**Kick-off: large-scale digital servo**

Our customer hires out and races a fleet of 1/5-scale cars and large model aircraft, and mends them in its own workshop. Stripped and drowned servos are its largest repair bill. We are to design a digital position servo whose output shaft turns to the angle that the receiver commands, and holds it. We plan 1,500 a year, at a works cost of €95 at most.

**Performance.** The supply is a two-cell pack, 7.4 to 8.4 V. At 8.4 V we need 8.34 N m at stall and 400°/s without load, for no more than 43 W. It must hold 2.1 N m without a time limit. Travel is 180°. If the control fails, the horn must not swing through more than 210° in all. Free play at the horn stays under 1°.

**Fit.** The fleet's horns have a 15-tooth, 7.6 mm spline and an M3 screw. The shortest arm is 20 mm, so a stalled linkage pulls with 417 N. The servo hangs in a 3 mm plate with a 61 x 30.5 mm opening and M4 screws on 68 x 15 mm. From the plate's upper face there is 45 mm of room downward, and 25 mm upward to the top of the shaft. The shaft stands on the long centre line, 15 mm from the middle, give or take 0.5 mm. The lead is 350 mm long and ends in the usual three-pin receiver plug of 2.54 mm pitch. Mass is 240 g at most.

**Environment and repair.** Expect mud, rain and short dips in water. A mechanic must be able to change stripped drive parts in 15 minutes with hand tools and no soldering.

# The design

I start at the horn. 400°/s is 67 rpm, while a small motor that fits a 30 mm wide body runs at some 24,600 rpm, so I need a reduction of about 369:1. At stall the last wheel, 22.5 mm in pitch diameter, carries 8.34 N m / 11.25 mm = 741 N at its teeth. That force sizes the pins, the bearings and the case.

**Folding 368:1 into a 60 mm body**

Three stages would need 7.2:1 each. The last pinion would then be 22.5 / 7.2 = 3.1 mm in pitch diameter, too small to run on a 2.5 mm pin. Four stages work: 82/9, 59/11, 54/17 and 45/19 give 367.6:1. With a shaft for every stage in one row, the centres add up to 13.8 + 14.3 + 14.3 + 16.3 = 58.7 mm, and with half a motor and half an output wheel at the ends the row is 83 mm long. So I fold it back on itself. Three compound gears share two pins, and the motor hangs under the deck almost below the end pin.

The motor pinion and the end pin now want the same place. I let a post rise from the deck, with the pinion turning inside it and the end pin standing in its roof. The second gear becomes a hollow drum of 14 mm bore that covers the 11 mm post. The post is cut back where the first wheel passes, which leaves about 0.5 mm of aluminium beside the pin. A press fit would stretch that wall, so the end pin is bonded.

All gears are case-hardened 16MnCr5, turned and hobbed; 1,500 sets a year don't pay for sintering tools. In each compound gear the pinion's teeth are turned down to a stub and pressed into a serrated hole in the wheel, so the torque passes through tooth flanks instead of friction. The output mesh sees 741 / (4.2 x 0.5) = 353 MPa before the tooth's form factor. I estimate about 1,200 MPa at the root in the last two meshes, which they can bear now and then but not as a reversing duty. Steering reverses all the time, so I must ask the customer how often the fleet stalls its servos, and work out the teeth's life from that; if it is too short, these teeth must be wider.

**Pins and bearings at stall**

The third gear is pushed the same way by both its meshes, with about 790 and 370 N. The centre pin is therefore hardened bearing steel, and I estimate 1,100 MPa of bending in it. Its foot puts some 600 N into the deck. Pressed straight into aluminium it would bear on 2.5 x 3.8 mm, or 63 MPa on average. An 8 mm steel seat brings that down to 20 MPa. Its upper end sits in a steel bush in the top cover; the less loaded end pin gets a brass one.

The first wheel's tips pass 16.3 - 12.6 = 3.7 mm from the output axis. The shaft's neck there is 7 mm thick, which leaves a 0.2 mm gap and allows a 6 mm journal below a shoulder. A 6 x 15 x 5 bearing fits that. The upper bearing has to slide over the 7.6 mm spline, and I take an 8 x 12 x 3.5 to keep the crown low and slim.

The bearing centres are 18.6 mm apart. The mesh puts 455 N on the upper one and 334 N on the lower. The horn's 417 N, pulling level with the middle of the spline and so overhung by 8 mm, adds up to 598 and 181 N. The lower bearing reaches about 515 N against a static rating of 520 N. The upper one can see 1,050 N against 270 N. At the lasting 2.1 N m it sees a quarter of that, 265 N, and is only just inside its rating. A link on top of the horn that pulls 5 mm higher brings this to 293 N, and the lower bearing to about 630 N at stall, both over their ratings. So stall is an overload for the upper bearing. Both must be larger, the upper one rated for at least 4 x 293 = 1,170 N and the lower one for 630 N; their sizes, and the loads at their new centres, have to be worked out, and will cost height, mass and new places for the potentiometer's two screws, now 0.8 mm from the lower seat.

**Motor and angle sensing**

A brushless motor would be livelier, but it needs more power switches and rotor sensing. The cost aim decides for a brushed can motor, 24.4 x 28 mm, with a four-switch bridge. At 24,600 rpm it would turn the horn at 401°/s, with nothing to spare for drag in the gears and seal. I therefore take a winding for 26,200 rpm, which gives 3.0 mN m/A. Chopped at 11 A it makes 33 mN m, and 33 mN m x 367.6 x 0.69 = 8.4 N m, even at a poor gear efficiency. The heat is 11² x 0.35 Ω = 42 W, or 5.0 A from the supply. Holding 2.1 N m takes 2.8 A. The controller falls back to that current when its sum of the winding's heat demands it.

For the angle I choose a potentiometer, again for cost, driven directly by a D socket in the output shaft, so no gear play lies between horn and sensor. A 3 mm spring pin in the output wheel meets two ribs in the top cover at 95° each side of neutral. At stall it takes 8.34 / 0.008 = 1,040 N.

**A case that opens from both ends**

The case is in three pieces, split above and below the middle, so gears and electronics have a lid each. Die casting would load 1,500 sets a year with three tools and still leave the bearing seats to machine, so I mill all three from 6061-T6 and anodise them black. Aluminium also carries off the motor's heat. The case pieces come to roughly 100 g; in steel they would add almost 200 g and break the mass limit.

A 0.7 mm lip at each end of the middle case locates its cover. A 0.6 mm rubber cord round the lip is squeezed by 0.18 mm in a 0.42 mm groove. The four M2 screws of each cover stand outside that seal. An O-ring closes the shaft above the upper bearing, and a rubber grommet is trapped at the lower seam round the lead's three cores.

The lead leaves 4.6 mm above the floor, and its grommet sticks out 3.7 mm. The servo therefore goes into the plate tilted, lead end first. The diagonal from above the grommet and the plate to the far floor edge is √(59.5² + 10.3²) = 60.4 mm, which passes the 61 mm opening.

Inside, the board hangs beside the motor on two ledges, parts downward. Two wires run to the motor and three to the potentiometer; none crosses a moving joint.

**Putting it together, and taking it apart**

The lower bearing and both pins go into the middle case first, then the motor from below with its pinion already bonded on. Potentiometer, board and lead are wired and tested on the bench and go in as one harness; only the motor's two tags are soldered in place. The bottom cover closes that side. From above come the upper case seal, the first gear, the drum, the output shaft, the third gear, the upper bearing, the shaft seal and the top cover.

Both output journals are slip fits. With the servo out of its plate and the horn off, a mechanic takes out four screws, lifts the top cover with its bushes, and picks out every gear by hand except the motor pinion, which stays bonded to the motor.

**Check against the brief**

- Stall torque 8.34 N m within 43 W: the motor reaches it by calculation, at 42 W with a cold winding, with the current limit trimmed on the bench. At 58 K more the resistance is 0.42 Ω, and 11 A would take 51 W. 43 W then allow 10.1 A, which is enough only from a gear efficiency of 0.75; this is to be measured, and below it the motor needs a lower resistance. As a load it is missed at the upper bearing, where the mesh alone puts 455 N against 270 N.
- Speed: met by calculation without drag, 26,200 / 367.6 = 71.3 rpm, or 428°/s. Unchopped, the motor would stall at 8.4 / 0.35 x 3.0 = 72 mN m, so drag may take 72 x 28 / 428 = 4.7 mN m from it before the horn falls to 400°/s. That is 1.7 N m at the output, far more than I expect of greased gears and one O-ring; the drag is to be measured.
- Holding 2.1 N m: to be tested. I estimate that the winding warms by 58 K. With the link on top of the horn it is missed at the upper bearing, 293 N against 270 N, until the larger one is in.
- Travel: met, 180° under control. The stops allow 190° of the 210°, but a failed control may not chop the current: with fresh grease, at an efficiency of 0.85, 72 mN m x 367.6 x 0.85 / 8 mm = 2,810 N on the pin, before any impact. Whether pin, ribs and teeth bear this has to be worked out. A full-speed run into the stops is to be tested.
- Free play: to be tested; I estimate 0.6°.
- Horn: the spline and M3 thread fit. The 417 N pull at stall is missed at the upper bearing, and at the lower one too if the link sits on top of the horn.
- Plate: met with the present bearings. The body is 59.5 x 29.5 mm in 61 x 30.5 mm, reaches 40 of 45 mm down and 22.2 of 25 mm up, the M4 holes lie on 68 x 15 mm, and the shaft stands 15.25 mm from the middle, within 15 ± 0.5 mm. The larger upper bearing may raise the shaft's top by 25 - 22.2 = 2.8 mm at most.
- Lead and plug: they fit, but such a plug is usually rated for 3 A lasting, and a stall draws 5.0 A. Long stalls will warm it until the controller falls back to 2.8 A, or 2.8² x 0.35 / 8.4 = 0.3 A from the supply, which it does after 10 s of stall from cold. How warm the plug gets by then is to be tested.
- Mass: the pieces come to some 217 g, and I estimate 8 g more for the lead and the board's parts. These 225 g leave about 15 g of the 240 g for the larger bearings and the motor connector; to be weighed with them.
- Water: to be tested.
- Repair: the three compound gears and the output gear change with hand tools and no soldering; the 15 minutes are to be timed. Missed for the motor pinion, which comes out only with the motor, whose tags are soldered. The motor's wires need a connector that bears the stall current, so that motor and pinion change as one spare; room for it has to be found, and the change timed too, with both covers off and the grommet sealed anew.
- Volume: milling and hobbing suit 1,500 a year.
- Cost: not costed; parts and work have to be priced against the €95 before release. The brushed motor, the potentiometer and the lack of casting tools serve it.

The model that follows has neither the larger bearings nor the motor connector yet. Both hold up its release.

design.py (build123d, millimetres) builds the pieces and their assembly, and ends with product, the parts list, where each made piece names the folder of its shop programs. Its other words: bodies: what moves as one, the first standing still; joins: how the copies of a body hold; joints: a tree, each at 0 in the pose drawn; couples: gears, screws, belts and cables; cables: drawn only; order: each copy with the way it comes from, and how far; show: about six seconds of the product at work; beside: lies by the product; yearly: how many are made in a year; spec: the ratings, loads, sizes and flows of such a product; drives: what moves each axis. Part 1 of 2:

FILE: design.py
import math
from typing import NamedTuple

from build123d import *


# ---------------------------------------------------------------- case (a name in _Z is a height above the floor)
BODY_W, BODY_L, BODY_H = 29.5, 59.5, 54.5
EDGE_CHAMFER = 1.5
SEAM_Z, DECK_Z = 6.5, 36
LIP_INSET, LIP_T, LIP_H, LIP_CUT, LIP_R, LIP_CHAMFER = 1.2, 0.7, 2.5, 5.8, 3, 0.3
LIP_PLAY, REBATE_DEPTH = 0.05, 2.6  # the covers' rebates
SEAL_CORD, GROOVE_W, GROOVE_DEPTH = 0.6, 0.85, 0.42  # the covers squeeze the case seals onto the seam faces by 29%, a thin cord by 18%
LEAD_IN = 0.3
SCREW_INSET, HOLE_CHAMFER = 2.35, 0.15
NOTCH, NOTCH_H, NOTCH_R = 5.3, 1.6, 2.5
M2, M2_CORE, M2_CLEAR, TAP_RUNOUT = 2, 1.6, 2.4, 1.2
LOW_CLEAR_DEPTH, LOW_THREAD_DEPTH = 10, 15.8  # for the bottom cover's screws
TOP_CLEAR_DEPTH, TOP_THREAD_DEPTH = 1.5, 5.7  # for the top cover's screws
BOTTOM_SCREW_L, TOP_SCREW_L, SMALL_SCREW_L = 20, 12, 5
ISO_HEAD, JIS_HEAD = (4, 1.6), (3.5, 1.3)  # M2 pan heads to ISO 7045 and JIS B 1111
FLOOR_T, SUMP_W, SUMP_L, SUMP_R = 1.5, 25, 55, 9  # inside the bottom cover
CAVITY_R = 4.2
LEDGE_X, LEDGE_Y, LEDGE_R, LEDGE_BLEND, LEDGE_Z, LEDGE_THREAD = 9.9, 5, 3.1, 3.2, 10.6, 4.2  # board ledges
EXIT_W, EXIT_H, EXIT_R = 7, 3, 1.5  # the lead's notch, open to the lower seam

# ---------------------------------------------------------------- axes, in a row along y
CENTRE_Y = -1.05
MOTOR_CENTRES, END_CENTRES, OUTPUT_CENTRES = 13.8, 14.3, 16.3
MOTOR_Y, END_Y, OUTPUT_Y = CENTRE_Y - MOTOR_CENTRES, CENTRE_Y - END_CENTRES, CENTRE_Y + OUTPUT_CENTRES
CENTRE_PIN_D, CENTRE_PIN_L, END_PIN_D, END_PIN_L, PIN_TOP_Z, PIN_CHAMFER = 2.5, 18, 2, 11.5, 51.9, 0.15  # hardened and ground pins
END_PIN_OVER = 0.005  # m6; the end pin is bonded in, since a press would stretch the post's thin side
REAM_STOCK, PILOT_STEP = 0.2, 0.6  # a reamed hole is drilled so much smaller, and so much deeper
RUN_PLAY, PRESS, LIGHT_PRESS, END_FLOAT = 0.03, 0.03, 0.015, 0.1
PIN_PLAY = 0.025  # of the gears and bushes on their pins
SHIM_D, SHIM_T, SHIM_PLAY = 3.8, 0.2, 0.1
POST_D, POST_GAP, BOSS_W, BOSS_L, BOSS_Z = 11, 0.15, 15.6, 11, 37.7  # the end pin's post and the centre pin's boss
PIN_SEAT_D, PIN_SEAT_FLANGE_D = 8, 9.5  # a steel bush spreads the centre pin's 600 N into the deck


# ---------------------------------------------------------------- gears: 82/9 x 59/11 x 54/17 x 45/19 = 367.6 : 1
class Gear(NamedTuple):
    module: float
    teeth: int
    shift: float
    tip: float  # outside diameter
    thinning: float = 0.02  # of each tooth, for backlash


FINE_THINNING = 0.01  # in the last two meshes, whose backlash the horn feels
MOTOR_PINION, FIRST_WHEEL = Gear(0.3, 9, 0.5, 3.5), Gear(0.3, 82, 0, 25.2)
FIRST_PINION, DRUM_WHEEL = Gear(0.4, 11, 0.55, 5.55), Gear(0.4, 59, 0.25, 24.5)
SECOND_PINION, THIRD_WHEEL = Gear(0.4, 17, 0.25, 7.8, FINE_THINNING), Gear(0.4, 54, 0, 22.4, FINE_THINNING)
THIRD_PINION, OUTPUT_WHEEL = Gear(0.5, 19, 0.63, 11.1, FINE_THINNING), Gear(0.5, 45, 0, 23.5, FINE_THINNING)
PRESSURE_ANGLE, TOOTH_CHAMFER = 20, 0.15

MOTOR_PINION_Z, MOTOR_PINION_L = 36.3, 3
PINION_SEAT_D, PINION_FLAT, PINION_MOUTH, BOND_PLAY = 1.5, 0.6, 1.7, 0.02  # it is bonded on the motor's D shaft, so its thin rim isn't stretched
FIRST_Z, FIRST_WHEEL_T, FIRST_PINION_L = 38.1, 1, 3.7
DRUM_Z, DRUM_WHEEL_T, DRUM_D, DRUM_H, DRUM_CHAMFER, DRUM_BLEND = 40, 1.7, 16.4, 6.1, 0.2, 0.3
DRUM_BORE, DRUM_WEB = 14, 2
SECOND_PINION_Z, SECOND_PINION_L = DRUM_Z + DRUM_H - DRUM_WEB, DRUM_WEB + 3.4
THIRD_PINION_Z, THIRD_PINION_L = FIRST_Z + FIRST_PINION_L + END_FLOAT + SHIM_T, 8
THIRD_WHEEL_Z, THIRD_WHEEL_T, RECESS_D, RECESS_DEPTH = 47.3, 2.5, 18.4, 0.3
# Each pinion's teeth are turned down to a stub, which is pressed into a serrated hole in its wheel: (stub, wheel's bore, interference, lead-in).
# Only the stub's ground diameter is tight, by 0.2%; the flanks lie size on size, and the drum's thin web is left soft.
FIRST_STUB, SECOND_STUB, THIRD_STUB = (4.9, 4.2, 0.01, 0.2), (7.1, 6.2, 0.015, LEAD_IN), (10.2, 9.5, 0.02, LEAD_IN)

# ---------------------------------------------------------------- output shaft
OUTPUT_WHEEL_Z, OUTPUT_WHEEL_T = 42.1, 4.2
LOWER_BEARING = (6, 8.4, 13.2, 15, 5)  # 696ZZ: bore, inner ring, outer ring, outside, width; rated 520 N static, it takes 515 N at stall with a 20 mm horn, and 630 N if the link sits on top of the horn
UPPER_BEARING, UPPER_BEARING_Z = (8, 9, 11, 12, 3.5), 50.3
SHIELD_DROP, BEARING_CHAMFER = 0.2, 0.15
JOURNAL_PLAY, SEAT_PRESS = 0.01, 0.01  # both journals slide into their bearings (g5); only the lower outer ring is pressed
SHOULDER_BORE, SHOULDER_T = 11.4, 0.9  # under the lower bearing
NECK_D, COLLAR_D, ROOT_FILLET = 7, 9.2, 0.5
SPLINE_D, SPLINE_TEETH, SPLINE_DEPTH = 7.6, 15, 0.6  # the 15T horn spline of 1/5-scale servos, 90 degree grooves
SPLINE_TOP_Z, SPLINE_L, SPLINE_CHAMFER, HOB_D = 62.2, 4.2, 0.55, 18  # below their full depth, the grooves run out along the hob's arc
HORN_THREAD, HORN_CORE, HORN_THREAD_DEPTH, HORN_HOLE_DEPTH, HORN_SINK = 3, 2.5, 6, 7.5, 3.8  # M3 horn screw
SHAFT_SEAL_BORE, SHAFT_SEAL_CORD = 7.5, 1.2
SOCKET_D, SOCKET_FLAT, SOCKET_DEPTH, SOCKET_PILOT_D, SOCKET_PILOT_DEPTH, SOCKET_MOUTH = 3, 1, 3.7, 2.45, 5, 3.6  # for a 3 mm D shaft
STOP_PIN_D, STOP_PIN_L, STOP_PIN_WALL, STOP_PIN_SLOT, STOP_PIN_DEPTH, STOP_RADIUS = 3, 6, 0.6, 0.2, 3.5, 8  # ISO 8752 spring pin
TRAVEL, STOP_ANGLE, OFF_NEUTRAL = 90, 95, 30

# ---------------------------------------------------------------- motor, potentiometer, board and lead
MOTOR_D, MOTOR_L, MOTOR_FACE_Z, MOTOR_BAY_D, MOTOR_NOSE_W, MOTOR_NOSE_Y = 24.4, 28, 33.5, 25, 10, 3.8
PILOT_D, PILOT_H, MOTOR_SHAFT_D, PINION_ROOF_Z = 6.4, 1.6, 2, 39.6
ARMATURE_D, ARMATURE_L, COMMUTATOR_D, MOTOR_END_T, AIR_GAP = 16.4, 16, 5, 3.6, 0.3
MOTOR_HOLES, MOTOR_THREAD, MOTOR_CLEAR, MOTOR_CBORE_D, MOTOR_CBORE_DEPTH = 17, 2.5, 2.7, 5, 1  # face of a 370-size can
MOTOR_TAG_X, MOTOR_TAG = 9, (2, 0.4, 2.4)
POT_D, POT_T, POT_PLAY, POT_TONGUE_W, POT_TONGUE_L, POT_TONGUE_T, POT_SHAFT_L = 13, 4.5, 0.1, 7, 11.5, 1.2, 4.3
POT_TAG_X, POT_PITCH, POT_TAG = -9.2, 2.3, (0.3, 0.9, 3)
POT_SLIT, POT_SPRING, POT_TIP_CHAMFER = 0.5, 0.04, 0.6  # the slit shaft springs against the socket's flat
RETAINER_HOLES, RETAINER_W, RETAINER_T, RETAINER_THREAD = 19, 5, 0.8, 6
PAD_L, PAD_T, PAD_SQUEEZE, PAD_R = 11, 1, 0.3, 1  # foam between retainer and potentiometer
BOARD_W, BOARD_L, BOARD_T, BOARD_CUT, BOARD_Y, BOARD_HOLE = 25.1, 29.5, 1.6, 5.6, 12.75, 2.2
MOTOR_PAD_X, MOTOR_PAD_Y, MOTOR_PAD_HOLE = 3.4, 5.2, 1.2
LEAD_PAD_PITCH, LEAD_PAD_Y, LEAD_PAD_HOLE = 3.2, 14.6, 1.2
POT_PAD_X, POT_PAD_Y, POT_PAD_HOLE = -5.55, 21.25, 0.7
BULK_Y, BULK_PITCH, BULK_HOLE = 9, 3.5, 0.8  # the bulk capacitor stands on the board's back
INSULATOR_T, INSULATOR_PLAY = 0.25, 0.4
LEAD_CORE, MOTOR_WIRE, POT_WIRE = 1.4, 1.5, 0.8  # 22, 20 and 28 AWG
POT_LOOP_X, POT_LOOP_R = 7, 3  # the turn of the potentiometer's wires, which are long enough to lay the board outside the case
GROMMET_SQUEEZE, GROMMET_FLANGE, GROMMET_FLANGE_T, GROMMET_SNOUT = 0.15, 1.2, 1.2, 2.5
GROMMET_HOLE, GROMMET_PITCH = 1.3, 1.9  # a tight hole for each core seals it and takes a pull on the lead
PLUG_W, PLUG_L, PLUG_T, PLUG_KEY, PLUG_PITCH = 7.9, 14, 2.6, 0.7, 2.54  # JR receiver plug
COIL_AT, COIL_R, PLUG_AT = (-24, 52), 17.5, (-25, 0)

# ---------------------------------------------------------------- top cover
TAB_Z, TAB_T, TAB_L, TAB_HOLE, TAB_SLOT, TAB_PITCH_X, TAB_PITCH_Y = 40, 3, 8.5, 4.5, 3.2, 15, 68
ROOM_W, ROOM_L, ROOM_CUT, ROOM_R, ROOM_Z = 26, 56, 6.5, 2.7, 50.4
STOP_RIB_X, STOP_RIB_T, STOP_RIB_Z = 6.6, 3, 46.7
HEAD_ROOM_R, ROOF_CHAMFER = 2.3, 1
CROWN_D, CROWN_Z, SEAL_SEAT_D, SEAL_SEAT_Z, SEAL_LEAD_IN, SHAFT_HOLE = 18, 56, 9.7, 55.3, 0.2, 8
BUSH_D, BUSH_TOP_Z = 4.5, 52.9
COVER_AT = (66, 40)

# ---------------------------------------------------------------- worked out
CORNERS = [(sx * (BODY_W / 2 - SCREW_INSET), sy * (BODY_L / 2 - SCREW_INSET)) for sy in (-1, 1) for sx in (-1, 1)]
LEDGES = [(-LEDGE_X, LEDGE_Y), (LEDGE_X, LEDGE_Y)]
MOTOR_SCREWS = [(-MOTOR_HOLES / 2, MOTOR_Y), (MOTOR_HOLES / 2, MOTOR_Y)]
RETAINER_SCREWS = [(0, OUTPUT_Y - RETAINER_HOLES / 2), (0, OUTPUT_Y + RETAINER_HOLES / 2)]
TAB_HOLES = [(sx * TAB_PITCH_X / 2, sy * TAB_PITCH_Y / 2) for sy in (-1, 1) for sx in (-1, 1)]
WALL, END_WALL = LIP_INSET + LIP_T, (BODY_L - SUMP_L) / 2
EXIT_Z = SEAM_Z - GROOVE_DEPTH - EXIT_H / 2
POST_Z, PIN_SEAT_Z = SECOND_PINION_Z - SHIM_T, PIN_TOP_Z - CENTRE_PIN_L
END_PIN_Z = PIN_TOP_Z - END_PIN_L
CENTRE_BORE, END_BORE = CENTRE_PIN_D + LIGHT_PRESS + PIN_PLAY, END_PIN_D + END_PIN_OVER + PIN_PLAY
LOWER_BEARING_Z, LOWER_SEAT_D = DECK_Z - LOWER_BEARING[4], LOWER_BEARING[3] - SEAT_PRESS
LOWER_JOURNAL_D, UPPER_JOURNAL_D = LOWER_BEARING[0] - JOURNAL_PLAY, UPPER_BEARING[0] - JOURNAL_PLAY
UPPER_BEARING_TOP_Z = UPPER_BEARING_Z + UPPER_BEARING[4]
UPPER_SEAT_Z = UPPER_BEARING_TOP_Z + END_FLOAT
OUTPUT_WHEEL_TOP_Z = OUTPUT_WHEEL_Z + OUTPUT_WHEEL_T
SOCKET_PILOT_Y = (SOCKET_FLAT - SOCKET_D / 2) / 2
POT_TOP_Z = LOWER_BEARING_Z - SHOULDER_T
POT_Z = POT_TOP_Z - POT_T
CEILING_Z = POT_Z - PAD_T + PAD_SQUEEZE
CENTRE_BUSH_Z = THIRD_PINION_Z + THIRD_PINION_L + END_FLOAT
END_BUSH_Z = SECOND_PINION_Z + SECOND_PINION_L + END_FLOAT
STOP_FACE_Y = OUTPUT_Y + STOP_RADIUS * math.cos(math.radians(STOP_ANGLE)) - STOP_PIN_D / 2
UP = (Align.CENTER, Align.CENTER, Align.MIN)
DOWN = (Align.CENTER, Align.CENTER, Align.MAX)


def level(z):
    return Plane.XY.offset(z)


# ================================================================ outlines
def octagon(width, length, cut, radius=0):
    """A rectangle with cut corners, rounded if a radius is given."""
    with BuildSketch() as outline:
        Rectangle(width, length)
        chamfer(outline.vertices(), cut)
        if radius:
            fillet(outline.vertices(), radius)
    return outline.sketch


def body_outline(longer=0):
    return octagon(BODY_W, BODY_L + 2 * longer, EDGE_CHAMFER)


def lip_outline(grow=0, radius=None):
    """The outside of the lip, or a line at a distance from it."""
    inset = LIP_INSET - grow
    return octagon(BODY_W - 2 * inset, BODY_L - 2 * inset, LIP_CUT + grow * (2 - math.sqrt(2)), radius or LIP_R + grow)


def notch_outline(size, radius):
    """The four corners that are cut away for screw heads."""
    with BuildSketch() as outline:
        with GridLocations(BODY_W, BODY_L, 2, 2):
            RectangleRounded(2 * size, 2 * size, radius)
    return outline.sketch


def bay_outline():
    """The cavity above the board, where its two ledges stand in."""
    with BuildSketch() as outline:
        add(lip_outline(-LIP_T, CAVITY_R))
        with Locations(*LEDGES):
            Circle(LEDGE_R, mode=Mode.SUBTRACT)
        fillet([v for v in outline.vertices() if abs(v.Y - LEDGE_Y) < LEDGE_R and abs(v.X) > LEDGE_X], LEDGE_BLEND)
    return outline.sketch


def motor_bay_outline():
    with BuildSketch() as outline:
        with Locations((0, MOTOR_Y)):
            Circle(MOTOR_BAY_D / 2)
        with Locations((0, (MOTOR_Y + MOTOR_NOSE_Y) / 2)):
            SlotOverall(MOTOR_NOSE_Y - MOTOR_Y, MOTOR_NOSE_W, rotation=90)
    return outline.sketch


def pot_outline(play=0):
    """The potentiometer's body and the tongue that keeps it from turning."""
    with BuildSketch() as outline:
        Circle((POT_D + play) / 2)
        with Locations((-POT_TONGUE_L / 2, 0)):
            SlotOverall(POT_TONGUE_L + play, POT_TONGUE_W + play)
    return outline.sketch


def post_outline():
    """The end pin's post, cut back where the first wheel passes."""
    with BuildSketch() as outline:
        with Locations((0, END_Y)):
            Circle(POST_D / 2)
        with Locations((0, CENTRE_Y)):
            Circle(FIRST_WHEEL.tip / 2 + POST_GAP, mode=Mode.SUBTRACT)
    return outline.sketch


def boss_outline():
    with BuildSketch() as outline:
        with Locations((0, CENTRE_Y)):
            SlotOverall(BOSS_W, BOSS_L)
    return outline.sketch


def exit_outline(grow=0):
    """The room that the two notches leave for the grommet, or a line at a distance from it."""
    with BuildSketch() as outline:
        Rectangle(EXIT_W + 2 * grow, EXIT_H + 2 * grow)
        fillet(outline.vertices().group_by(Axis.Y)[0], EXIT_R + grow)
        if grow:
            fillet(outline.vertices().group_by(Axis.Y)[-1], grow)
    return outline.sketch


def stop_room_outline():
    """The top cover's room above the output wheel, with the two ribs that the stop pin meets."""
    with BuildSketch() as outline:
        add(octagon(ROOM_W, ROOM_L, ROOM_CUT, ROOM_R))
        with Locations((0, STOP_FACE_Y - STOP_RIB_T / 2)):
            with GridLocations(ROOM_W, 0, 2, 1):
                Rectangle(ROOM_W - 2 * STOP_RIB_X, STOP_RIB_T, mode=Mode.SUBTRACT)
        fillet([v for v in outline.vertices() if abs(v.Y - STOP_FACE_Y) < 2 * STOP_RIB_T and abs(v.X) > STOP_RIB_X + 1], ROOM_R)
    return outline.sketch


def socket_outline(diameter=SOCKET_D, flat=SOCKET_FLAT):
    """A D shaft: the potentiometer's, unless other sizes are given."""
    with BuildSketch() as outline:
        Circle(diameter / 2)
        with Locations((0, flat)):
            Rectangle(SOCKET_D, SOCKET_D, align=(Align.CENTER, Align.MIN), mode=Mode.SUBTRACT)
    return outline.sketch


def tooth_gaps(gear):
    """All the gaps of an involute gear. A tooth lies on +x."""
    alpha, pitch = math.radians(PRESSURE_ANGLE), gear.module * gear.teeth / 2
    base, root = pitch * math.cos(alpha), pitch + gear.module * (gear.shift - 1.25)
    width = gear.module * (math.pi / 2 - 2 * gear.shift * math.tan(alpha)) + gear.thinning
    start, end = max(base, root + 0.15 * gear.module), gear.tip / 2 + 0.05 * gear.module

    def flank(r):
        roll = math.acos(base / r)
        turn = width / (2 * pitch) + (math.tan(roll) - roll) - (math.tan(alpha) - alpha)
        return r * math.cos(turn), r * math.sin(turn)

    left = [flank(start + (end - start) * share) for share in (0, 0.15, 0.4, 0.7, 1)]
    right = [(x, -y) for x, y in left]
    with BuildSketch() as gap:
        with BuildLine():
            Spline(left)
            Polyline(left[-1], (end + gear.module, 0), right[-1])
            Spline(right)
            ThreePointArc(right[0], (root, 0), left[0])
        make_face()
    with BuildSketch() as gaps:
        with PolarLocations(0, gear.teeth, 180 / gear.teeth):
            add(gap.sketch)
    return gaps.sketch


def serration(pinion, stub):
    """The hole in a wheel that grips the turned-down teeth of its pinion."""
    with BuildSketch() as hole:
        Circle((stub[0] - stub[2]) / 2)
        add(tooth_gaps(pinion), mode=Mode.SUBTRACT)
        Circle(stub[1] / 2)
    return hole.sketch


def stub_mouth(stub):
    """The diameter at which the lead-in of a wheel's serrated hole begins."""
    return stub[1] + 2 * stub[3]


def half_section(*points):
    """A half section (radius, height) to revolve about z."""
    with BuildSketch(Plane.XZ) as section:
        with BuildLine():
            Polyline(*points, close=True)
        make_face()
    return section.sketch


def bore(*steps, lead_in=0):
    """The room of a stepped hole that runs along -z from its mouth; each step is (diameter, depth)."""
    mouth = steps[0][0] / 2
    points, start = [(0, 0), *([(mouth + lead_in, 0)] if lead_in else [])], lead_in
    for diameter, depth in steps:
        points += [(diameter / 2, -start), (diameter / 2, -depth)]
        start = depth
    with BuildPart() as room:
        revolve(half_section(*points, (0, -start)), Axis.Z)
    return room.part


def countersink(mouth):
    """The room of a 90 degree lead-in that runs along -z from its mouth."""
    with BuildPart() as room:
        revolve(half_section((0, 0), (mouth / 2, 0), (0, -mouth / 2)), Axis.Z)
    return room.part


def from_below(x, y, z):
    return Location((x, y, z), (180, 0, 0))


def across(y, z=0):
    """The plane square to the lead, seen from the motor's end."""
    return Plane((0, y, z), x_dir=(1, 0, 0), z_dir=(0, -1, 0))


# ================================================================ case
def make_middle_case():
    with BuildPart() as case:
        with BuildSketch(level(SEAM_Z)):
            add(body_outline())
        extrude(amount=DECK_Z - SEAM_Z)
        # a lip at each end locates its cover
        with BuildSketch(level(SEAM_Z - LIP_H)):
            add(lip_outline())
        extrude(amount=DECK_Z - SEAM_Z + 2 * LIP_H)
        chamfer([case.faces().sort_by(Axis.Z)[end].edges()[k] for end in (0, -1) for k in range(16)], LIP_CHAMFER)
        with BuildSketch(level(DECK_Z)):
            add(lip_outline(-LIP_T))
        extrude(amount=LIP_H, mode=Mode.SUBTRACT)
        # on the deck: the end pin's post, and the boss for the centre pin's seat
        with BuildSketch(level(DECK_Z)):
            add(post_outline())
        extrude(amount=POST_Z - DECK_Z)
        with BuildSketch(level(DECK_Z)):
            add(boss_outline())
        extrude(amount=BOSS_Z - DECK_Z)
        # the cavity, in steps from below: board, wires, motor, potentiometer
        for outline, top in ((lip_outline(-LIP_T, CAVITY_R), LEDGE_Z), (bay_outline(), CEILING_Z), (motor_bay_outline(), MOTOR_FACE_Z),
                             (Pos(0, OUTPUT_Y) * pot_outline(POT_PLAY), POT_TOP_Z)):
            extrude(outline, amount=top, dir=(0, 0, 1), mode=Mode.SUBTRACT)
        # the motor's pilot bore, which goes on into the post as the pinion's room
        with Locations(from_below(0, MOTOR_Y, MOTOR_FACE_Z)):
            room = PINION_ROOF_Z - MOTOR_FACE_Z
            add(bore((PILOT_D, room - PILOT_STEP), (PILOT_D - REAM_STOCK, room), lead_in=LEAD_IN), mode=Mode.SUBTRACT)
        with Locations(level(DECK_Z)), Locations(*MOTOR_SCREWS):
            add(bore((MOTOR_CBORE_D, MOTOR_CBORE_DEPTH), (MOTOR_CLEAR, DECK_Z - MOTOR_FACE_Z)), mode=Mode.SUBTRACT)
        # the end pin's blind hole, on whose floor it stands, and the seats of the centre pin's bush and the 696 bearing
        with Locations((0, END_Y, POST_Z)):
            add(bore((END_BORE, POST_Z - END_PIN_Z), lead_in=PIN_CHAMFER), mode=Mode.SUBTRACT)
        with Locations((0, CENTRE_Y, BOSS_Z)):
            add(bore((PIN_SEAT_D, BOSS_Z - MOTOR_FACE_Z), lead_in=LEAD_IN), mode=Mode.SUBTRACT)
        with Locations((0, OUTPUT_Y, DECK_Z)):
            add(bore((LOWER_SEAT_D, LOWER_BEARING[4]), (SHOULDER_BORE, DECK_Z - POT_TOP_Z), lead_in=LEAD_IN), mode=Mode.SUBTRACT)
        # M2 threads for the covers, the retainer and the board
        with Locations(level(DECK_Z)), Locations(*CORNERS):
            add(bore((M2_CLEAR, TOP_CLEAR_DEPTH), (M2, TOP_THREAD_DEPTH), (M2_CORE, TOP_THREAD_DEPTH + TAP_RUNOUT), lead_in=HOLE_CHAMFER), mode=Mode.SUBTRACT)
        with Locations(*[from_below(x, y, SEAM_Z) for x, y in CORNERS]):
            add(bore((M2_CLEAR, LOW_CLEAR_DEPTH), (M2, LOW_THREAD_DEPTH), (M2_CORE, LOW_THREAD_DEPTH + TAP_RUNOUT)), mode=Mode.SUBTRACT)
        with Locations(level(DECK_Z)), Locations(*RETAINER_SCREWS):
            add(bore((M2_CLEAR, DECK_Z - CEILING_Z - RETAINER_THREAD), (M2, DECK_Z - CEILING_Z)), mode=Mode.SUBTRACT)
        with Locations(*[from_below(x, y, LEDGE_Z) for x, y in LEDGES]):
            add(bore((M2, LEDGE_THREAD), (M2_CORE, LEDGE_THREAD + TAP_RUNOUT)), mode=Mode.SUBTRACT)
        # the lower lip is notched for the grommet; its foot stays, and backs the seal
        with BuildSketch(across(BODY_L / 2, EXIT_Z)):
            Rectangle(EXIT_W, EXIT_H)
        extrude(amount=WALL, mode=Mode.SUBTRACT)
    return case.part


def make_bottom_cover():
    with BuildPart() as cover:
        extrude(body_outline(), amount=SEAM_Z)
        extrude(notch_outline(NOTCH, NOTCH_R), amount=NOTCH_H, mode=Mode.SUBTRACT)
        for grow, depth in ((GROOVE_W, GROOVE_DEPTH), (LIP_PLAY, REBATE_DEPTH)):
            with BuildSketch(level(SEAM_Z)):
                add(lip_outline(grow))
            extrude(amount=-depth, mode=Mode.SUBTRACT)
        with BuildSketch(level(FLOOR_T)):
            RectangleRounded(SUMP_W, SUMP_L, SUMP_R)
        extrude(amount=SEAM_Z, mode=Mode.SUBTRACT)
        # the grommet's notch in the output end, open to the seam
        with BuildSketch(across(BODY_L / 2, EXIT_Z)):
            add(exit_outline())
            Rectangle(EXIT_W, EXIT_H, align=(Align.CENTER, Align.MIN))
        extrude(amount=2 * END_WALL, mode=Mode.SUBTRACT)
        with Locations(*CORNERS):
            Hole(M2_CLEAR / 2)
    return cover.part


def make_top_cover():
    tab_top = TAB_Z + TAB_T
    with BuildPart() as cover:
        with BuildSketch(level(DECK_Z)):
            add(body_outline())
        extrude(amount=BODY_H - DECK_Z)
        # mounting tabs, with open holes for M4 screws or servo grommets
        with BuildSketch(level(TAB_Z)):
            add(body_outline(TAB_L))
            with Locations(*TAB_HOLES):
                Circle(TAB_HOLE / 2, mode=Mode.SUBTRACT)
            with GridLocations(TAB_PITCH_X, TAB_PITCH_Y + TAB_L, 2, 2):
                Rectangle(TAB_SLOT, TAB_L, mode=Mode.SUBTRACT)
        extrude(amount=TAB_T)
        # corners cut away for the screw heads, and the crown round the output
        with BuildSketch(level(tab_top)):
            add(notch_outline(SCREW_INSET + HEAD_ROOM_R, HEAD_ROOM_R))
        extrude(amount=BODY_H - tab_top, mode=Mode.SUBTRACT)
        chamfer(cover.edges().group_by(Axis.Z)[-1], ROOF_CHAMFER)
        with Locations((0, OUTPUT_Y, BODY_H)):
            Cylinder(CROWN_D / 2, CROWN_Z - BODY_H, align=UP)
        chamfer(cover.edges().group_by(Axis.Z)[-1], ROOF_CHAMFER)
        # the inside, in steps from below: seal groove, rebate, gear room, stop ribs
        for outline, top in ((lip_outline(GROOVE_W), DECK_Z + GROOVE_DEPTH), (lip_outline(LIP_PLAY), DECK_Z + REBATE_DEPTH),
                             (octagon(ROOM_W, ROOM_L, ROOM_CUT, ROOM_R), STOP_RIB_Z), (stop_room_outline(), ROOM_Z)):
            extrude(outline, amount=top, dir=(0, 0, 1), mode=Mode.SUBTRACT)
        # seats of the MR128 bearing, the shaft seal and the two bushes
        with Locations(from_below(0, OUTPUT_Y, ROOM_Z)):
            add(bore((UPPER_BEARING[3], UPPER_SEAT_Z - ROOM_Z), lead_in=LEAD_IN), mode=Mode.SUBTRACT)
        with Locations(from_below(0, OUTPUT_Y, UPPER_SEAT_Z)):
            add(bore((SEAL_SEAT_D, SEAL_SEAT_Z - UPPER_SEAT_Z), (SHAFT_HOLE, CROWN_Z - UPPER_SEAT_Z), lead_in=SEAL_LEAD_IN), mode=Mode.SUBTRACT)
        with Locations(from_below(0, CENTRE_Y, ROOM_Z), from_below(0, END_Y, ROOM_Z)):
            add(bore((BUSH_D, BUSH_TOP_Z - ROOM_Z), (BUSH_D - REAM_STOCK, BUSH_TOP_Z - ROOM_Z + PILOT_STEP), lead_in=LEAD_IN), mode=Mode.SUBTRACT)
        with Locations(*CORNERS):
            Cylinder(M2_CLEAR / 2, tab_top, align=UP, mode=Mode.SUBTRACT)
    return cover.part


def bush(hole, length):
    with BuildPart() as sleeve:
        Cylinder((BUSH_D + PRESS) / 2, length, align=UP)
        Hole(hole / 2)
        chamfer(sleeve.edges().filter_by(GeomType.CIRCLE), TOOTH_CHAMFER)
    return sleeve.part


def make_centre_bush():
    """Of steel, like the seat at the pin's foot: it takes 480 N at stall."""
    return bush(CENTRE_BORE, BUSH_TOP_Z - CENTRE_BUSH_Z)


def make_end_bush():
    return bush(END_BORE, BUSH_TOP_Z - END_BUSH_Z)


def make_pin_seat():
    """The first gear runs on its flange."""
    with BuildPart() as seat:
        Cylinder((PIN_SEAT_D + PRESS) / 2, BOSS_Z - PIN_SEAT_Z, align=UP)
        with Locations((0, 0, BOSS_Z - PIN_SEAT_Z)):
            Cylinder(PIN_SEAT_FLANGE_D / 2, FIRST_Z - BOSS_Z, align=UP)
        Hole(CENTRE_PIN_D / 2)
        ends = seat.edges().filter_by(GeomType.CIRCLE).group_by(Axis.Z)
        chamfer(ends[0] + ends[-1], TOOTH_CHAMFER)
    return seat.part


# ================================================================ gears
def make_motor_pinion():
    with BuildPart() as pinion:
        Cylinder(MOTOR_PINION.tip / 2, MOTOR_PINION_L, align=UP)
        chamfer(pinion.edges().filter_by(GeomType.CIRCLE), TOOTH_CHAMFER)
        extrude(socket_outline(PINION_SEAT_D, PINION_FLAT), amount=MOTOR_PINION_L, dir=(0, 0, 1), mode=Mode.SUBTRACT)
        with Locations(from_below(0, 0, 0), (0, 0, MOTOR_PINION_L)):
            add(countersink(PINION_MOUTH), mode=Mode.SUBTRACT)
        extrude(tooth_gaps(MOTOR_PINION), amount=MOTOR_PINION_L, dir=(0, 0, 1), mode=Mode.SUBTRACT)
    return pinion.part


def stub_pinion(gear, length, stub, stub_length, hole):
    """A pinion that runs on a pin, with its stub at the lower end."""
    with BuildPart() as pinion:
        Cylinder(stub[0] / 2, stub_length, align=UP)
        with Locations((0, 0, stub_length)):
            Cylinder(gear.tip / 2, length - stub_length, align=UP)
        Hole(hole / 2)
        ends = pinion.edges().filter_by(GeomType.CIRCLE).group_by(Axis.Z)
        chamfer(ends[0] + ends[-1], TOOTH_CHAMFER)
        extrude(tooth_gaps(gear), amount=length, dir=(0, 0, 1), mode=Mode.SUBTRACT)
    return pinion.part


def make_first_pinion():
    return stub_pinion(FIRST_PINION, FIRST_PINION_L, FIRST_STUB, FIRST_WHEEL_T, CENTRE_BORE)


def make_second_pinion():
    return stub_pinion(SECOND_PINION, SECOND_PINION_L, SECOND_STUB, DRUM_WEB, END_BORE)


def make_third_pinion():
    """It is fitted stub upward."""
    return stub_pinion(THIRD_PINION, THIRD_PINION_L, THIRD_STUB, THIRD_PINION_Z + THIRD_PINION_L - THIRD_WHEEL_Z, CENTRE_BORE)


def make_first_wheel():
    with BuildPart() as wheel:
        Cylinder(FIRST_WHEEL.tip / 2, FIRST_WHEEL_T, align=UP)
        with Locations((0, 0, FIRST_WHEEL_T)):
            add(countersink(stub_mouth(FIRST_STUB)), mode=Mode.SUBTRACT)
        extrude(serration(FIRST_PINION, FIRST_STUB), amount=FIRST_WHEEL_T, dir=(0, 0, 1), mode=Mode.SUBTRACT)
        extrude(tooth_gaps(FIRST_WHEEL), amount=FIRST_WHEEL_T, dir=(0, 0, 1), mode=Mode.SUBTRACT)
    return wheel.part


def make_drum_wheel():
    with BuildPart() as wheel:
        Cylinder(DRUM_WHEEL.tip / 2, DRUM_WHEEL_T, align=UP)
        Cylinder(DRUM_D / 2, DRUM_H, align=UP)
        chamfer(wheel.edges().group_by(Axis.Z)[-1], DRUM_CHAMFER)
        fillet(wheel.edges().filter_by(GeomType.CIRCLE).group_by(Axis.Z)[1].sort_by(SortBy.RADIUS)[0], DRUM_BLEND)
        Cylinder(DRUM_BORE / 2, DRUM_H - DRUM_WEB, align=UP, mode=Mode.SUBTRACT)
        with Locations((0, 0, DRUM_H)):
            add(countersink(stub_mouth(SECOND_STUB)), mode=Mode.SUBTRACT)
        extrude(serration(SECOND_PINION, SECOND_STUB), amount=DRUM_H, dir=(0, 0, 1), mode=Mode.SUBTRACT)
        extrude(tooth_gaps(DRUM_WHEEL), amount=DRUM_WHEEL_T, dir=(0, 0, 1), mode=Mode.SUBTRACT)
    return wheel.part


def make_third_wheel():
    with BuildPart() as wheel:
        Cylinder(THIRD_WHEEL.tip / 2, THIRD_WHEEL_T, align=UP)
        chamfer(wheel.edges().filter_by(GeomType.CIRCLE), TOOTH_CHAMFER)
        with Locations((0, 0, THIRD_WHEEL_T)):
            Cone(RECESS_D / 2 - RECESS_DEPTH, RECESS_D / 2, RECESS_DEPTH, align=DOWN, mode=Mode.SUBTRACT)
        with Locations(from_below(0, 0, 0)):
            add(countersink(stub_mouth(THIRD_STUB)), mode=Mode.SUBTRACT)
        extrude(serration(THIRD_PINION, THIRD_STUB), amount=THIRD_WHEEL_T, dir=(0, 0, 1), mode=Mode.SUBTRACT)
        extrude(tooth_gaps(THIRD_WHEEL), amount=THIRD_WHEEL_T, dir=(0, 0, 1), mode=Mode.SUBTRACT)
    return wheel.part


def spline_groove():
    """One groove, on +y, with its run-out toward the seal."""
    root, end, flank = SPLINE_D / 2 - SPLINE_DEPTH, SPLINE_TOP_Z - SPLINE_L, SPLINE_DEPTH + 0.1
    with BuildPart() as groove:
        with BuildSketch(level(end)) as vee, Locations((0, root)):
            Polygon((0, 0), (flank, flank), (-flank, flank), align=None)
        extrude(amount=SPLINE_L)
        revolve(vee.sketch, Axis((0, root + HOB_D / 2, end), (1, 0, 0)), math.degrees(math.acos(1 - 2 * flank / HOB_D)))
    return groove.part


def make_output_gear():
    """Shaft and wheel in one piece, at their heights in the servo. The stop pin lies on +y."""
    lower, upper, wheel, c = LOWER_JOURNAL_D / 2, UPPER_JOURNAL_D / 2, OUTPUT_WHEEL.tip / 2, TOOTH_CHAMFER
    spline, groove = SPLINE_D / 2, spline_groove()
    with BuildPart() as gear:
        revolve(half_section(
            (0, LOWER_BEARING_Z), (lower - LEAD_IN, LOWER_BEARING_Z), (lower, LOWER_BEARING_Z + LEAD_IN), (lower, DECK_Z),  # lower journal
            (NECK_D / 2, DECK_Z), (NECK_D / 2, OUTPUT_WHEEL_Z),  # neck
            (wheel - c, OUTPUT_WHEEL_Z), (wheel, OUTPUT_WHEEL_Z + c), (wheel, OUTPUT_WHEEL_TOP_Z - c), (wheel - c, OUTPUT_WHEEL_TOP_Z),  # wheel
            (COLLAR_D / 2, OUTPUT_WHEEL_TOP_Z), (COLLAR_D / 2, UPPER_BEARING_Z),  # collar
            (upper, UPPER_BEARING_Z), (upper, UPPER_BEARING_TOP_Z - LEAD_IN), (spline, UPPER_BEARING_TOP_Z),  # upper journal
            (spline, SPLINE_TOP_Z - SPLINE_CHAMFER), (spline - SPLINE_CHAMFER, SPLINE_TOP_Z), (0, SPLINE_TOP_Z)), Axis.Z)
        rims = gear.edges().filter_by(GeomType.CIRCLE).filter_by_position(Axis.Z, OUTPUT_WHEEL_Z - c, OUTPUT_WHEEL_TOP_Z + c)
        fillet(rims.sort_by(SortBy.RADIUS)[:2], ROOT_FILLET)
        with BuildSketch(level(OUTPUT_WHEEL_Z)):
            add(tooth_gaps(OUTPUT_WHEEL))
        extrude(amount=OUTPUT_WHEEL_T, mode=Mode.SUBTRACT)
        with PolarLocations(0, SPLINE_TEETH):
            add(groove, mode=Mode.SUBTRACT)
        with Locations((0, 0, SPLINE_TOP_Z)):
            add(bore((HORN_THREAD, HORN_THREAD_DEPTH), (HORN_CORE, HORN_HOLE_DEPTH), lead_in=(HORN_SINK - HORN_THREAD) / 2), mode=Mode.SUBTRACT)
        with Locations((0, STOP_RADIUS, OUTPUT_WHEEL_TOP_Z)):
            Hole(STOP_PIN_D / 2, OUTPUT_WHEEL_T)
        # the potentiometer's socket, with its lead-in and the room for the broach's chips
        with Locations(from_below(0, 0, LOWER_BEARING_Z)):
            add(countersink(SOCKET_MOUTH), mode=Mode.SUBTRACT)
        with Locations((0, SOCKET_PILOT_Y, LOWER_BEARING_Z)):
            Cylinder(SOCKET_PILOT_D / 2, SOCKET_PILOT_DEPTH, align=UP, mode=Mode.SUBTRACT)
        with BuildSketch(level(LOWER_BEARING_Z)):
            add(socket_outline())
        extrude(amount=SOCKET_DEPTH, mode=Mode.SUBTRACT)
    return gear.part


# ================================================================ small made pieces
def make_retainer():
    with BuildPart() as retainer:
        with BuildSketch():
            SlotCenterToCenter(RETAINER_HOLES, RETAINER_W, rotation=90)
            with GridLocations(0, RETAINER_HOLES, 1, 2):
                Circle(M2_CLEAR / 2, mode=Mode.SUBTRACT)
        extrude(amount=RETAINER_T)
    return retainer.part


def make_pot_pad():
    with BuildPart() as pad:
        with BuildSketch():
            RectangleRounded(RETAINER_W, PAD_L, PAD_R)
        extrude(amount=PAD_T)
    return pad.part


def on_board(x, y):
    """Where a place in the servo lies on the board, which hangs with its parts downward."""
    return -x, y - BOARD_Y


MOTOR_PADS = [(-MOTOR_PAD_X, MOTOR_PAD_Y), (MOTOR_PAD_X, MOTOR_PAD_Y)]
LEAD_PADS = [(k * LEAD_PAD_PITCH, LEAD_PAD_Y) for k in (-1, 0, 1)]  # minus, plus, signal
POT_PADS = [(POT_PAD_X, POT_PAD_Y + k * POT_PITCH) for k in (-1, 0, 1)]  # plus, wiper, minus
BULK_PADS = [(0, BULK_Y + BULK_PITCH / 2), (0, BULK_Y - BULK_PITCH / 2)]  # plus, minus


def make_control_board():
    with BuildPart() as board:
        with BuildSketch() as outline:
            Rectangle(BOARD_W, BOARD_L)
            chamfer(outline.vertices().group_by(Axis.Y)[-1], BOARD_CUT)
            for places, diameter in ((LEDGES, BOARD_HOLE), (MOTOR_PADS, MOTOR_PAD_HOLE), (LEAD_PADS, LEAD_PAD_HOLE), (POT_PADS, POT_PAD_HOLE),
                                     (BULK_PADS, BULK_HOLE)):
                with Locations(*[on_board(*place) for place in places]):
                    Circle(diameter / 2, mode=Mode.SUBTRACT)
        extrude(amount=BOARD_T)
    return board.part


def make_insulator():
    with BuildPart() as sheet:
        with BuildSketch():
            RectangleRounded(SUMP_W - 2 * INSULATOR_PLAY, SUMP_L - 2 * INSULATOR_PLAY, SUMP_R - INSULATOR_PLAY)
        extrude(amount=INSULATOR_T)
    return sheet.part


def make_grommet():
    """y = 0 is the inside of the end wall. Its waist is trapped between case and bottom cover, with a flange on each side."""
    with BuildPart() as grommet:
        for grow, start, length in ((GROMMET_FLANGE, -GROMMET_FLANGE_T, GROMMET_FLANGE_T), (GROMMET_SQUEEZE, 0, END_WALL), (GROMMET_FLANGE, END_WALL, GROMMET_FLANGE_T)):
            with BuildSketch(across(start)):
                add(exit_outline(grow))
            extrude(amount=-length)
        with BuildSketch(across(END_WALL + GROMMET_FLANGE_T)):
            SlotOverall(EXIT_W, EXIT_H)
        extrude(amount=-GROMMET_SNOUT)
        with Locations(across(0)), GridLocations(GROMMET_PITCH, 0, 3, 1):
            Hole(GROMMET_HOLE / 2)
    return grommet.part


# ================================================================ bought parts
def make_motor_can():
    """z = 0 is the mounting face."""
    with BuildPart() as can:
        Cylinder(MOTOR_D / 2, MOTOR_L, align=DOWN)
        fillet(can.edges().filter_by(GeomType.CIRCLE), 0.6)
        Cylinder(PILOT_D / 2 - 0.01, PILOT_H, align=UP)
        with Locations((0, 0, -MOTOR_L)):
            Cylinder(PILOT_D / 2, PILOT_H, align=DOWN)
            with GridLocations(2 * MOTOR_TAG_X, 0, 2, 1):
                Box(*MOTOR_TAG, align=DOWN)
        with Locations((0, 0, -MOTOR_END_T)):
            Cylinder(ARMATURE_D / 2 + AIR_GAP, MOTOR_L - 1.5 * MOTOR_END_T, align=DOWN, mode=Mode.SUBTRACT)
        Hole(MOTOR_SHAFT_D / 2 + RUN_PLAY / 2, MOTOR_L)
        with GridLocations(MOTOR_HOLES, 0, 2, 1):
            Cylinder(MOTOR_THREAD / 2, MOTOR_END_T - AIR_GAP, align=DOWN, mode=Mode.SUBTRACT)
    return can.part


def make_motor_rotor():
    shoulder = MOTOR_PINION_Z - MOTOR_FACE_Z
    with BuildPart() as rotor:
        with Locations((0, 0, shoulder)):
            Cylinder(MOTOR_SHAFT_D / 2, MOTOR_L + shoulder - RUN_PLAY, align=DOWN)
            Cylinder((PINION_SEAT_D - BOND_PLAY) / 2, MOTOR_PINION_L, align=UP)
        chamfer(rotor.edges().sort_by(Axis.Z)[-1], LEAD_IN)
        with Locations((0, PINION_FLAT - BOND_PLAY / 2, shoulder)):
            Box(PINION_SEAT_D, PINION_SEAT_D, MOTOR_PINION_L, align=(Align.CENTER, Align.MIN, Align.MIN), mode=Mode.SUBTRACT)
        with Locations((0, 0, -MOTOR_END_T - RUN_PLAY)):
            Cylinder(COMMUTATOR_D / 2, MOTOR_L - 1.5 * MOTOR_END_T - 2 * RUN_PLAY, align=DOWN)
        with Locations((0, 0, -MOTOR_END_T - 1)):
            Cylinder(ARMATURE_D / 2, ARMATURE_L, align=DOWN)
    return rotor.part


def make_pot_body():
    with BuildPart() as pot:
        Cylinder(POT_D / 2, POT_T, align=UP)
        extrude(pot_outline(), amount=POT_TONGUE_T, dir=(0, 0, 1))
        with Locations((POT_TAG_X, 0)), GridLocations(0, POT_PITCH, 1, 3):
            Box(*POT_TAG, align=DOWN)
        with Locations((0, 0, 1)):
            Cylinder(SOCKET_D / 2 + RUN_PLAY / 2, POT_T, align=UP, mode=Mode.SUBTRACT)
    return pot.part


def make_pot_shaft():
    with BuildPart() as shaft:
        with Locations((0, 0, 1 + RUN_PLAY)):
            Cylinder(SOCKET_D / 2, POT_T - 0.5, align=UP)
        with Locations((0, 0, POT_T)):
            Cylinder((SOCKET_D - RUN_PLAY) / 2, POT_SHAFT_L, align=UP)
        chamfer(shaft.edges().sort_by(Axis.Z)[-1], POT_TIP_CHAMFER)
        with Locations((0, SOCKET_FLAT + POT_SPRING, POT_T + POT_SHAFT_L)):
            Box(SOCKET_D, SOCKET_D, SOCKET_DEPTH, align=(Align.CENTER, Align.MIN, Align.MAX), mode=Mode.SUBTRACT)
        with Locations((0, 0, POT_T + POT_SHAFT_L)):
            Box(SOCKET_D, POT_SLIT, SOCKET_DEPTH, align=DOWN, mode=Mode.SUBTRACT)
    return shaft.part


def inner_ring(bearing):
    hole, shoulder, _, _, width = bearing
    with BuildPart() as ring:
        Cylinder(shoulder / 2, width, align=UP)
        Hole(hole / 2)
        chamfer(ring.edges().filter_by(GeomType.CIRCLE).group_by(SortBy.RADIUS)[0], BEARING_CHAMFER)
    return ring.part


def outer_ring(bearing):
    _, shoulder, recess, outside, width = bearing
    with BuildPart() as ring:
        Cylinder(outside / 2, width, align=UP)
        chamfer(ring.edges().filter_by(GeomType.CIRCLE), BEARING_CHAMFER)
        Hole((shoulder + RUN_PLAY) / 2)
        with Locations((0, 0, 0), (0, 0, width)):
            Cylinder(recess / 2, 2 * SHIELD_DROP, mode=Mode.SUBTRACT)
    return ring.part


def make_lower_inner_ring():
    return inner_ring(LOWER_BEARING)


def make_lower_outer_ring():
    return outer_ring(LOWER_BEARING)


def make_upper_inner_ring():
    return inner_ring(UPPER_BEARING)


def make_upper_outer_ring():
    return outer_ring(UPPER_BEARING)


def dowel(diameter, length, edge=PIN_CHAMFER):
    with BuildPart() as pin:
        Cylinder(diameter / 2, length, align=UP)
        chamfer(pin.edges().filter_by(GeomType.CIRCLE), edge)
    return pin.part


def make_centre_pin():
    return dowel(CENTRE_PIN_D + LIGHT_PRESS, CENTRE_PIN_L)


def make_end_pin():
    return dowel(END_PIN_D + END_PIN_OVER, END_PIN_L)


def make_stop_pin():
    """As it sits, sprung into its hole."""
    with BuildPart() as pin:
        add(dowel(STOP_PIN_D + PRESS, STOP_PIN_L, LEAD_IN))
        Hole(STOP_PIN_D / 2 - STOP_PIN_WALL)
        Box(STOP_PIN_SLOT, STOP_PIN_D, STOP_PIN_L, align=(Align.CENTER, Align.MIN, Align.MIN), mode=Mode.SUBTRACT)
    return pin.part


def shim(pin):
    with BuildPart() as washer:
        Cylinder(SHIM_D / 2, SHIM_T, align=UP)
        Hole((pin + SHIM_PLAY) / 2)
    return washer.part


def make_centre_shim():
    return shim(CENTRE_PIN_D)


def make_end_shim():
    return shim(END_PIN_D)


def make_shaft_seal():
    with BuildPart() as ring:
        Torus((SHAFT_SEAL_BORE + SHAFT_SEAL_CORD) / 2, SHAFT_SEAL_CORD / 2)
    return ring.part


def make_case_seal():
    """An O-ring as it lies round the lip."""
    path = lip_outline(SEAL_CORD / 2).wire()
    with BuildPart() as ring:
        with BuildSketch(Plane(path @ 0, z_dir=path % 0)):
            Circle(SEAL_CORD / 2)
        sweep(path=path)
    return ring.part


def pan_screw(length, head):
    """M2, with a cross recess."""
    across, high = head
    with BuildPart() as screw:
        Cylinder(across / 2, high, align=UP)
        fillet(screw.edges().sort_by(Axis.Z)[-1], 0.85)
        Cylinder(M2 / 2, length, align=DOWN)
        chamfer(screw.edges().sort_by(Axis.Z)[0], 0.24)
        with Locations((0, 0, high)), PolarLocations(0, 2, angular_range=180):
            Box(2, 0.5, 0.9, align=DOWN, mode=Mode.SUBTRACT)
    return screw.part

def make_bottom_screw():
    return pan_screw(BOTTOM_SCREW_L, JIS_HEAD)


def make_top_screw():
    return pan_screw(TOP_SCREW_L, ISO_HEAD)


def make_small_screw():
    return pan_screw(SMALL_SCREW_L, ISO_HEAD)


def make_motor_screw():
    """ISO 7380 M2.5 x 4."""
    with BuildPart() as screw:
        with BuildSketch(Plane.XZ):
            with BuildLine():
                Polyline((0.95, 1.4), (0, 1.4), (0, -4), (0.95, -4), (1.25, -3.7), (1.25, 0), (2.35, 0), (2.35, 0.2))
                RadiusArc((2.35, 0.2), (0.95, 1.4), -2.5)
            make_face()
        revolve(axis=Axis.Z)
        with BuildSketch(level(1.4)):
            RegularPolygon(0.75, 6, major_radius=False)
        extrude(amount=-0.9, mode=Mode.SUBTRACT)
    return screw.part


def make_plug():
    """The lead enters at y = 0; two bevels key it."""
    with BuildPart() as plug:
        Box(PLUG_W, PLUG_L, PLUG_T, align=(Align.CENTER, Align.MAX, Align.MIN))
        chamfer(plug.edges().filter_by(Axis.Y).group_by(Axis.Z)[-1], PLUG_KEY)
        with Locations((0, -PLUG_L, PLUG_T / 2)), GridLocations(PLUG_PITCH, 0, 3, 1):
            Box(1, PLUG_L, 1, mode=Mode.SUBTRACT)
    return plug.part


def meshing(angle, gear, mate, toward):
    """The angle of a mate that lies in the direction `toward` and meshes with a gear at this angle."""
    return (toward + 180 + 180 / mate.teeth - (angle - toward) * gear.teeth / mate.teeth) % 360


THIRD_ANGLE = meshing(OFF_NEUTRAL, OUTPUT_WHEEL, THIRD_PINION, -90)
DRUM_ANGLE = meshing(THIRD_ANGLE, THIRD_WHEEL, SECOND_PINION, -90)
FIRST_ANGLE = meshing(DRUM_ANGLE, DRUM_WHEEL, FIRST_PINION, 90)
MOTOR_ANGLE = meshing(FIRST_ANGLE, FIRST_WHEEL, MOTOR_PINION, -90)


def at(y, z, angle=0):
    return Location((0, y, z), (0, 0, angle))


def off_cover(x, y, z):
    return Location((COVER_AT[0] + x, COVER_AT[1] + y, z - DECK_Z))


if __name__ == "__main__":
    bottom_screw, top_screw, small_screw, motor_screw = make_bottom_screw(), make_top_screw(), make_small_screw(), make_motor_screw()
    case_seal = make_case_seal()
    assembly = Compound(children=[
        at(0, 0) * make_middle_case(),  # Middle case-1
        at(0, 0) * make_bottom_cover(),  # Bottom cover-1
        *[from_below(x, y, NOTCH_H) * bottom_screw for x, y in CORNERS],  # Bottom screw
        *[at(0, z) * case_seal for z in (SEAM_Z - GROOVE_DEPTH / 2, DECK_Z + SEAL_CORD / 2)],  # Case seal
        at(0, FLOOR_T) * make_insulator(),  # Insulator-1
        at(MOTOR_Y, MOTOR_FACE_Z) * make_motor_can(),  # Motor can-1
        at(MOTOR_Y, MOTOR_FACE_Z, MOTOR_ANGLE) * make_motor_rotor(),  # Motor rotor-1
        at(MOTOR_Y, MOTOR_PINION_Z, MOTOR_ANGLE) * make_motor_pinion(),  # Motor pinion-1
        *[Location((x, y, DECK_Z - MOTOR_CBORE_DEPTH)) * motor_screw for x, y in MOTOR_SCREWS],  # Motor screw
        at(OUTPUT_Y, POT_Z) * make_pot_body(),  # Pot body-1
        at(OUTPUT_Y, POT_Z, OFF_NEUTRAL) * make_pot_shaft(),  # Pot shaft-1
        at(OUTPUT_Y, CEILING_Z) * make_pot_pad(),  # Pot pad-1
        at(OUTPUT_Y, CEILING_Z - RETAINER_T) * make_retainer(),  # Retainer-1
        *[from_below(x, y, CEILING_Z - RETAINER_T) * small_screw for x, y in RETAINER_SCREWS],  # Small screw
        Location((0, BOARD_Y, LEDGE_Z), (0, 180, 0)) * make_control_board(),  # Control board-1
        *[from_below(x, y, LEDGE_Z - BOARD_T) * small_screw for x, y in LEDGES],  # Small screw
        at(SUMP_L / 2, EXIT_Z) * make_grommet(),  # Grommet-1
        Location(PLUG_AT) * make_plug(),  # Plug-1
        at(CENTRE_Y, PIN_SEAT_Z) * make_pin_seat(),  # Pin seat-1
        at(CENTRE_Y, PIN_SEAT_Z) * make_centre_pin(),  # Centre pin-1
        at(END_Y, END_PIN_Z) * make_end_pin(),  # End pin-1
        at(CENTRE_Y, THIRD_PINION_Z - SHIM_T) * make_centre_shim(),  # Centre shim-1
        at(END_Y, POST_Z) * make_end_shim(),  # End shim-1
        at(CENTRE_Y, FIRST_Z, FIRST_ANGLE) * make_first_wheel(),  # First wheel-1
        at(CENTRE_Y, FIRST_Z, FIRST_ANGLE) * make_first_pinion(),  # First pinion-1
        at(END_Y, DRUM_Z, DRUM_ANGLE) * make_drum_wheel(),  # Drum wheel-1
        at(END_Y, SECOND_PINION_Z, DRUM_ANGLE) * make_second_pinion(),  # Second pinion-1
        at(CENTRE_Y, THIRD_WHEEL_Z, THIRD_ANGLE) * make_third_wheel(),  # Third wheel-1
        at(CENTRE_Y, THIRD_PINION_Z, THIRD_ANGLE) * from_below(0, 0, THIRD_PINION_L) * make_third_pinion(),  # Third pinion-1
        at(OUTPUT_Y, 0, OFF_NEUTRAL) * make_output_gear(),  # Output gear-1
        at(OUTPUT_Y, OUTPUT_WHEEL_TOP_Z - STOP_PIN_DEPTH, OFF_NEUTRAL) * Pos(0, STOP_RADIUS) * make_stop_pin(),  # Stop pin-1
        at(OUTPUT_Y, LOWER_BEARING_Z) * make_lower_inner_ring(),  # Lower inner ring-1
        at(OUTPUT_Y, LOWER_BEARING_Z) * make_lower_outer_ring(),  # Lower outer ring-1
        at(OUTPUT_Y, UPPER_BEARING_Z) * make_upper_inner_ring(),  # Upper inner ring-1
        at(OUTPUT_Y, UPPER_BEARING_Z) * make_upper_outer_ring(),  # Upper outer ring-1
        at(OUTPUT_Y, UPPER_BEARING_TOP_Z + SHAFT_SEAL_CORD / 2) * make_shaft_seal(),  # Shaft seal-1
        off_cover(0, 0, 0) * make_top_cover(),  # Top cover-1
        off_cover(0, CENTRE_Y, CENTRE_BUSH_Z) * make_centre_bush(),  # Centre bush-1
        off_cover(0, END_Y, END_BUSH_Z) * make_end_bush(),  # End bush-1
        *[off_cover(x, y, DECK_Z + TOP_SCREW_L) * top_screw for x, y in CORNERS],  # Top screw
    ])


# ================================================================ product
def wire(diameter, colour, *points):
    return {"d": diameter, "finish": f"{colour} plastic", "through": [["case", list(place), list(way)] for place, way in points]}


def lead_core(k, colour):
    x, radius, points = k * LEAD_CORE, COIL_R + k * LEAD_CORE, []
    angles = range(45, 901, 45)
    for angle in angles:
        turn, z = math.radians(angle), PLUG_T / 2 + 1.2 * LEAD_CORE * (angles[-1] - angle) / 360
        points.append(((COIL_AT[0] + radius * math.cos(turn), COIL_AT[1] + radius * math.sin(turn), z), (-math.sin(turn), math.cos(turn), 0)))
    through_grommet = [((k * GROMMET_PITCH, y, EXIT_Z), (0, 1, 0)) for y in (LEAD_PAD_Y + 7, BODY_L / 2 + GROMMET_FLANGE_T + GROMMET_SNOUT)]
    return wire(LEAD_CORE, colour, ((*LEAD_PADS[k + 1], LEDGE_Z - BOARD_T), (0, 0, -1)), *through_grommet,
                *points, ((PLUG_AT[0] - x, PLUG_AT[1] + 8, PLUG_T / 2), (0, -1, 0)), ((PLUG_AT[0] - k * PLUG_PITCH, PLUG_AT[1], PLUG_T / 2), (0, -1, 0)))


def motor_wire(side, colour):
    z = MOTOR_FACE_Z - MOTOR_L - 0.7 * MOTOR_TAG[2]
    return wire(MOTOR_WIRE, colour, ((side * MOTOR_TAG_X, MOTOR_Y + MOTOR_TAG[1] / 2, z), (0, 1, 0)), ((side * MOTOR_PAD_X, MOTOR_PAD_Y - 5, z), (0, 1, 0)),
                ((side * MOTOR_PAD_X, MOTOR_PAD_Y, LEDGE_Z - BOARD_T), (0, 0, 1)))


def pot_wire(k, colour):
    """From its tag across the bay and back to its pad, 43 mm in all."""
    (x, y), r, tag_y, tag_z = POT_PADS[k + 1], POT_LOOP_R, OUTPUT_Y + k * POT_PITCH, POT_Z - POT_TAG[2]
    high, low, down = tag_z - r, LEDGE_Z + r, (0, 0, -1)
    return wire(POT_WIRE, colour, ((POT_TAG_X, tag_y, tag_z), down), ((POT_TAG_X + r, tag_y + 1, high), (1, 0.5, 0)), ((POT_LOOP_X, y - 1, high), (1, 0, 0)),
                ((POT_LOOP_X + r, y - 1, (high + low) / 2), down), ((POT_LOOP_X, y - 1, low), (-1, 0, 0)), ((x + r, y, low), (-1, 0, 0)), ((x, y, LEDGE_Z), down))


def hinge(name, y, z, **more):
    return {"name": name, "type": "hinge", "on": "case", "moves": name, "at": [0, y, z], "axis": [0, 0, 1], **more}


def mesh(follows, drive, pinion, wheel, between):
    return {"follows": follows, "drive": drive, "ratio": -wheel.teeth / pinion.teeth, "between": between}


def made(folder, material, finish):
    return {"folder": folder, "material": material, "finish": finish}


def copies(piece, *numbers):
    return [f"{piece}-{number}" for number in numbers]


def from_above(*names, travel=25):
    return {"put": list(names), "from": [0, 0, 1], "travel": travel}


def from_under(*names, travel=40):
    return {"put": list(names), "from": [0, 0, -1], "travel": travel}


ALUMINIUM, GEAR_STEEL, SEAT_STEEL, BLACK = "aluminium 6061-T6", "case-hardening steel 16MnCr5", "alloy steel 42CrMo4", "black anodised"
MOTOR = "brushed DC can motor 24.4 x 28, 8.4 V, 18 W continuous, 26200 rpm, 3.0 mN m/A, 0.32 Ohm, D shaft"
POT = "potentiometer 13 mm, 5 kOhm linear, 220 deg, slit 3 mm D shaft"
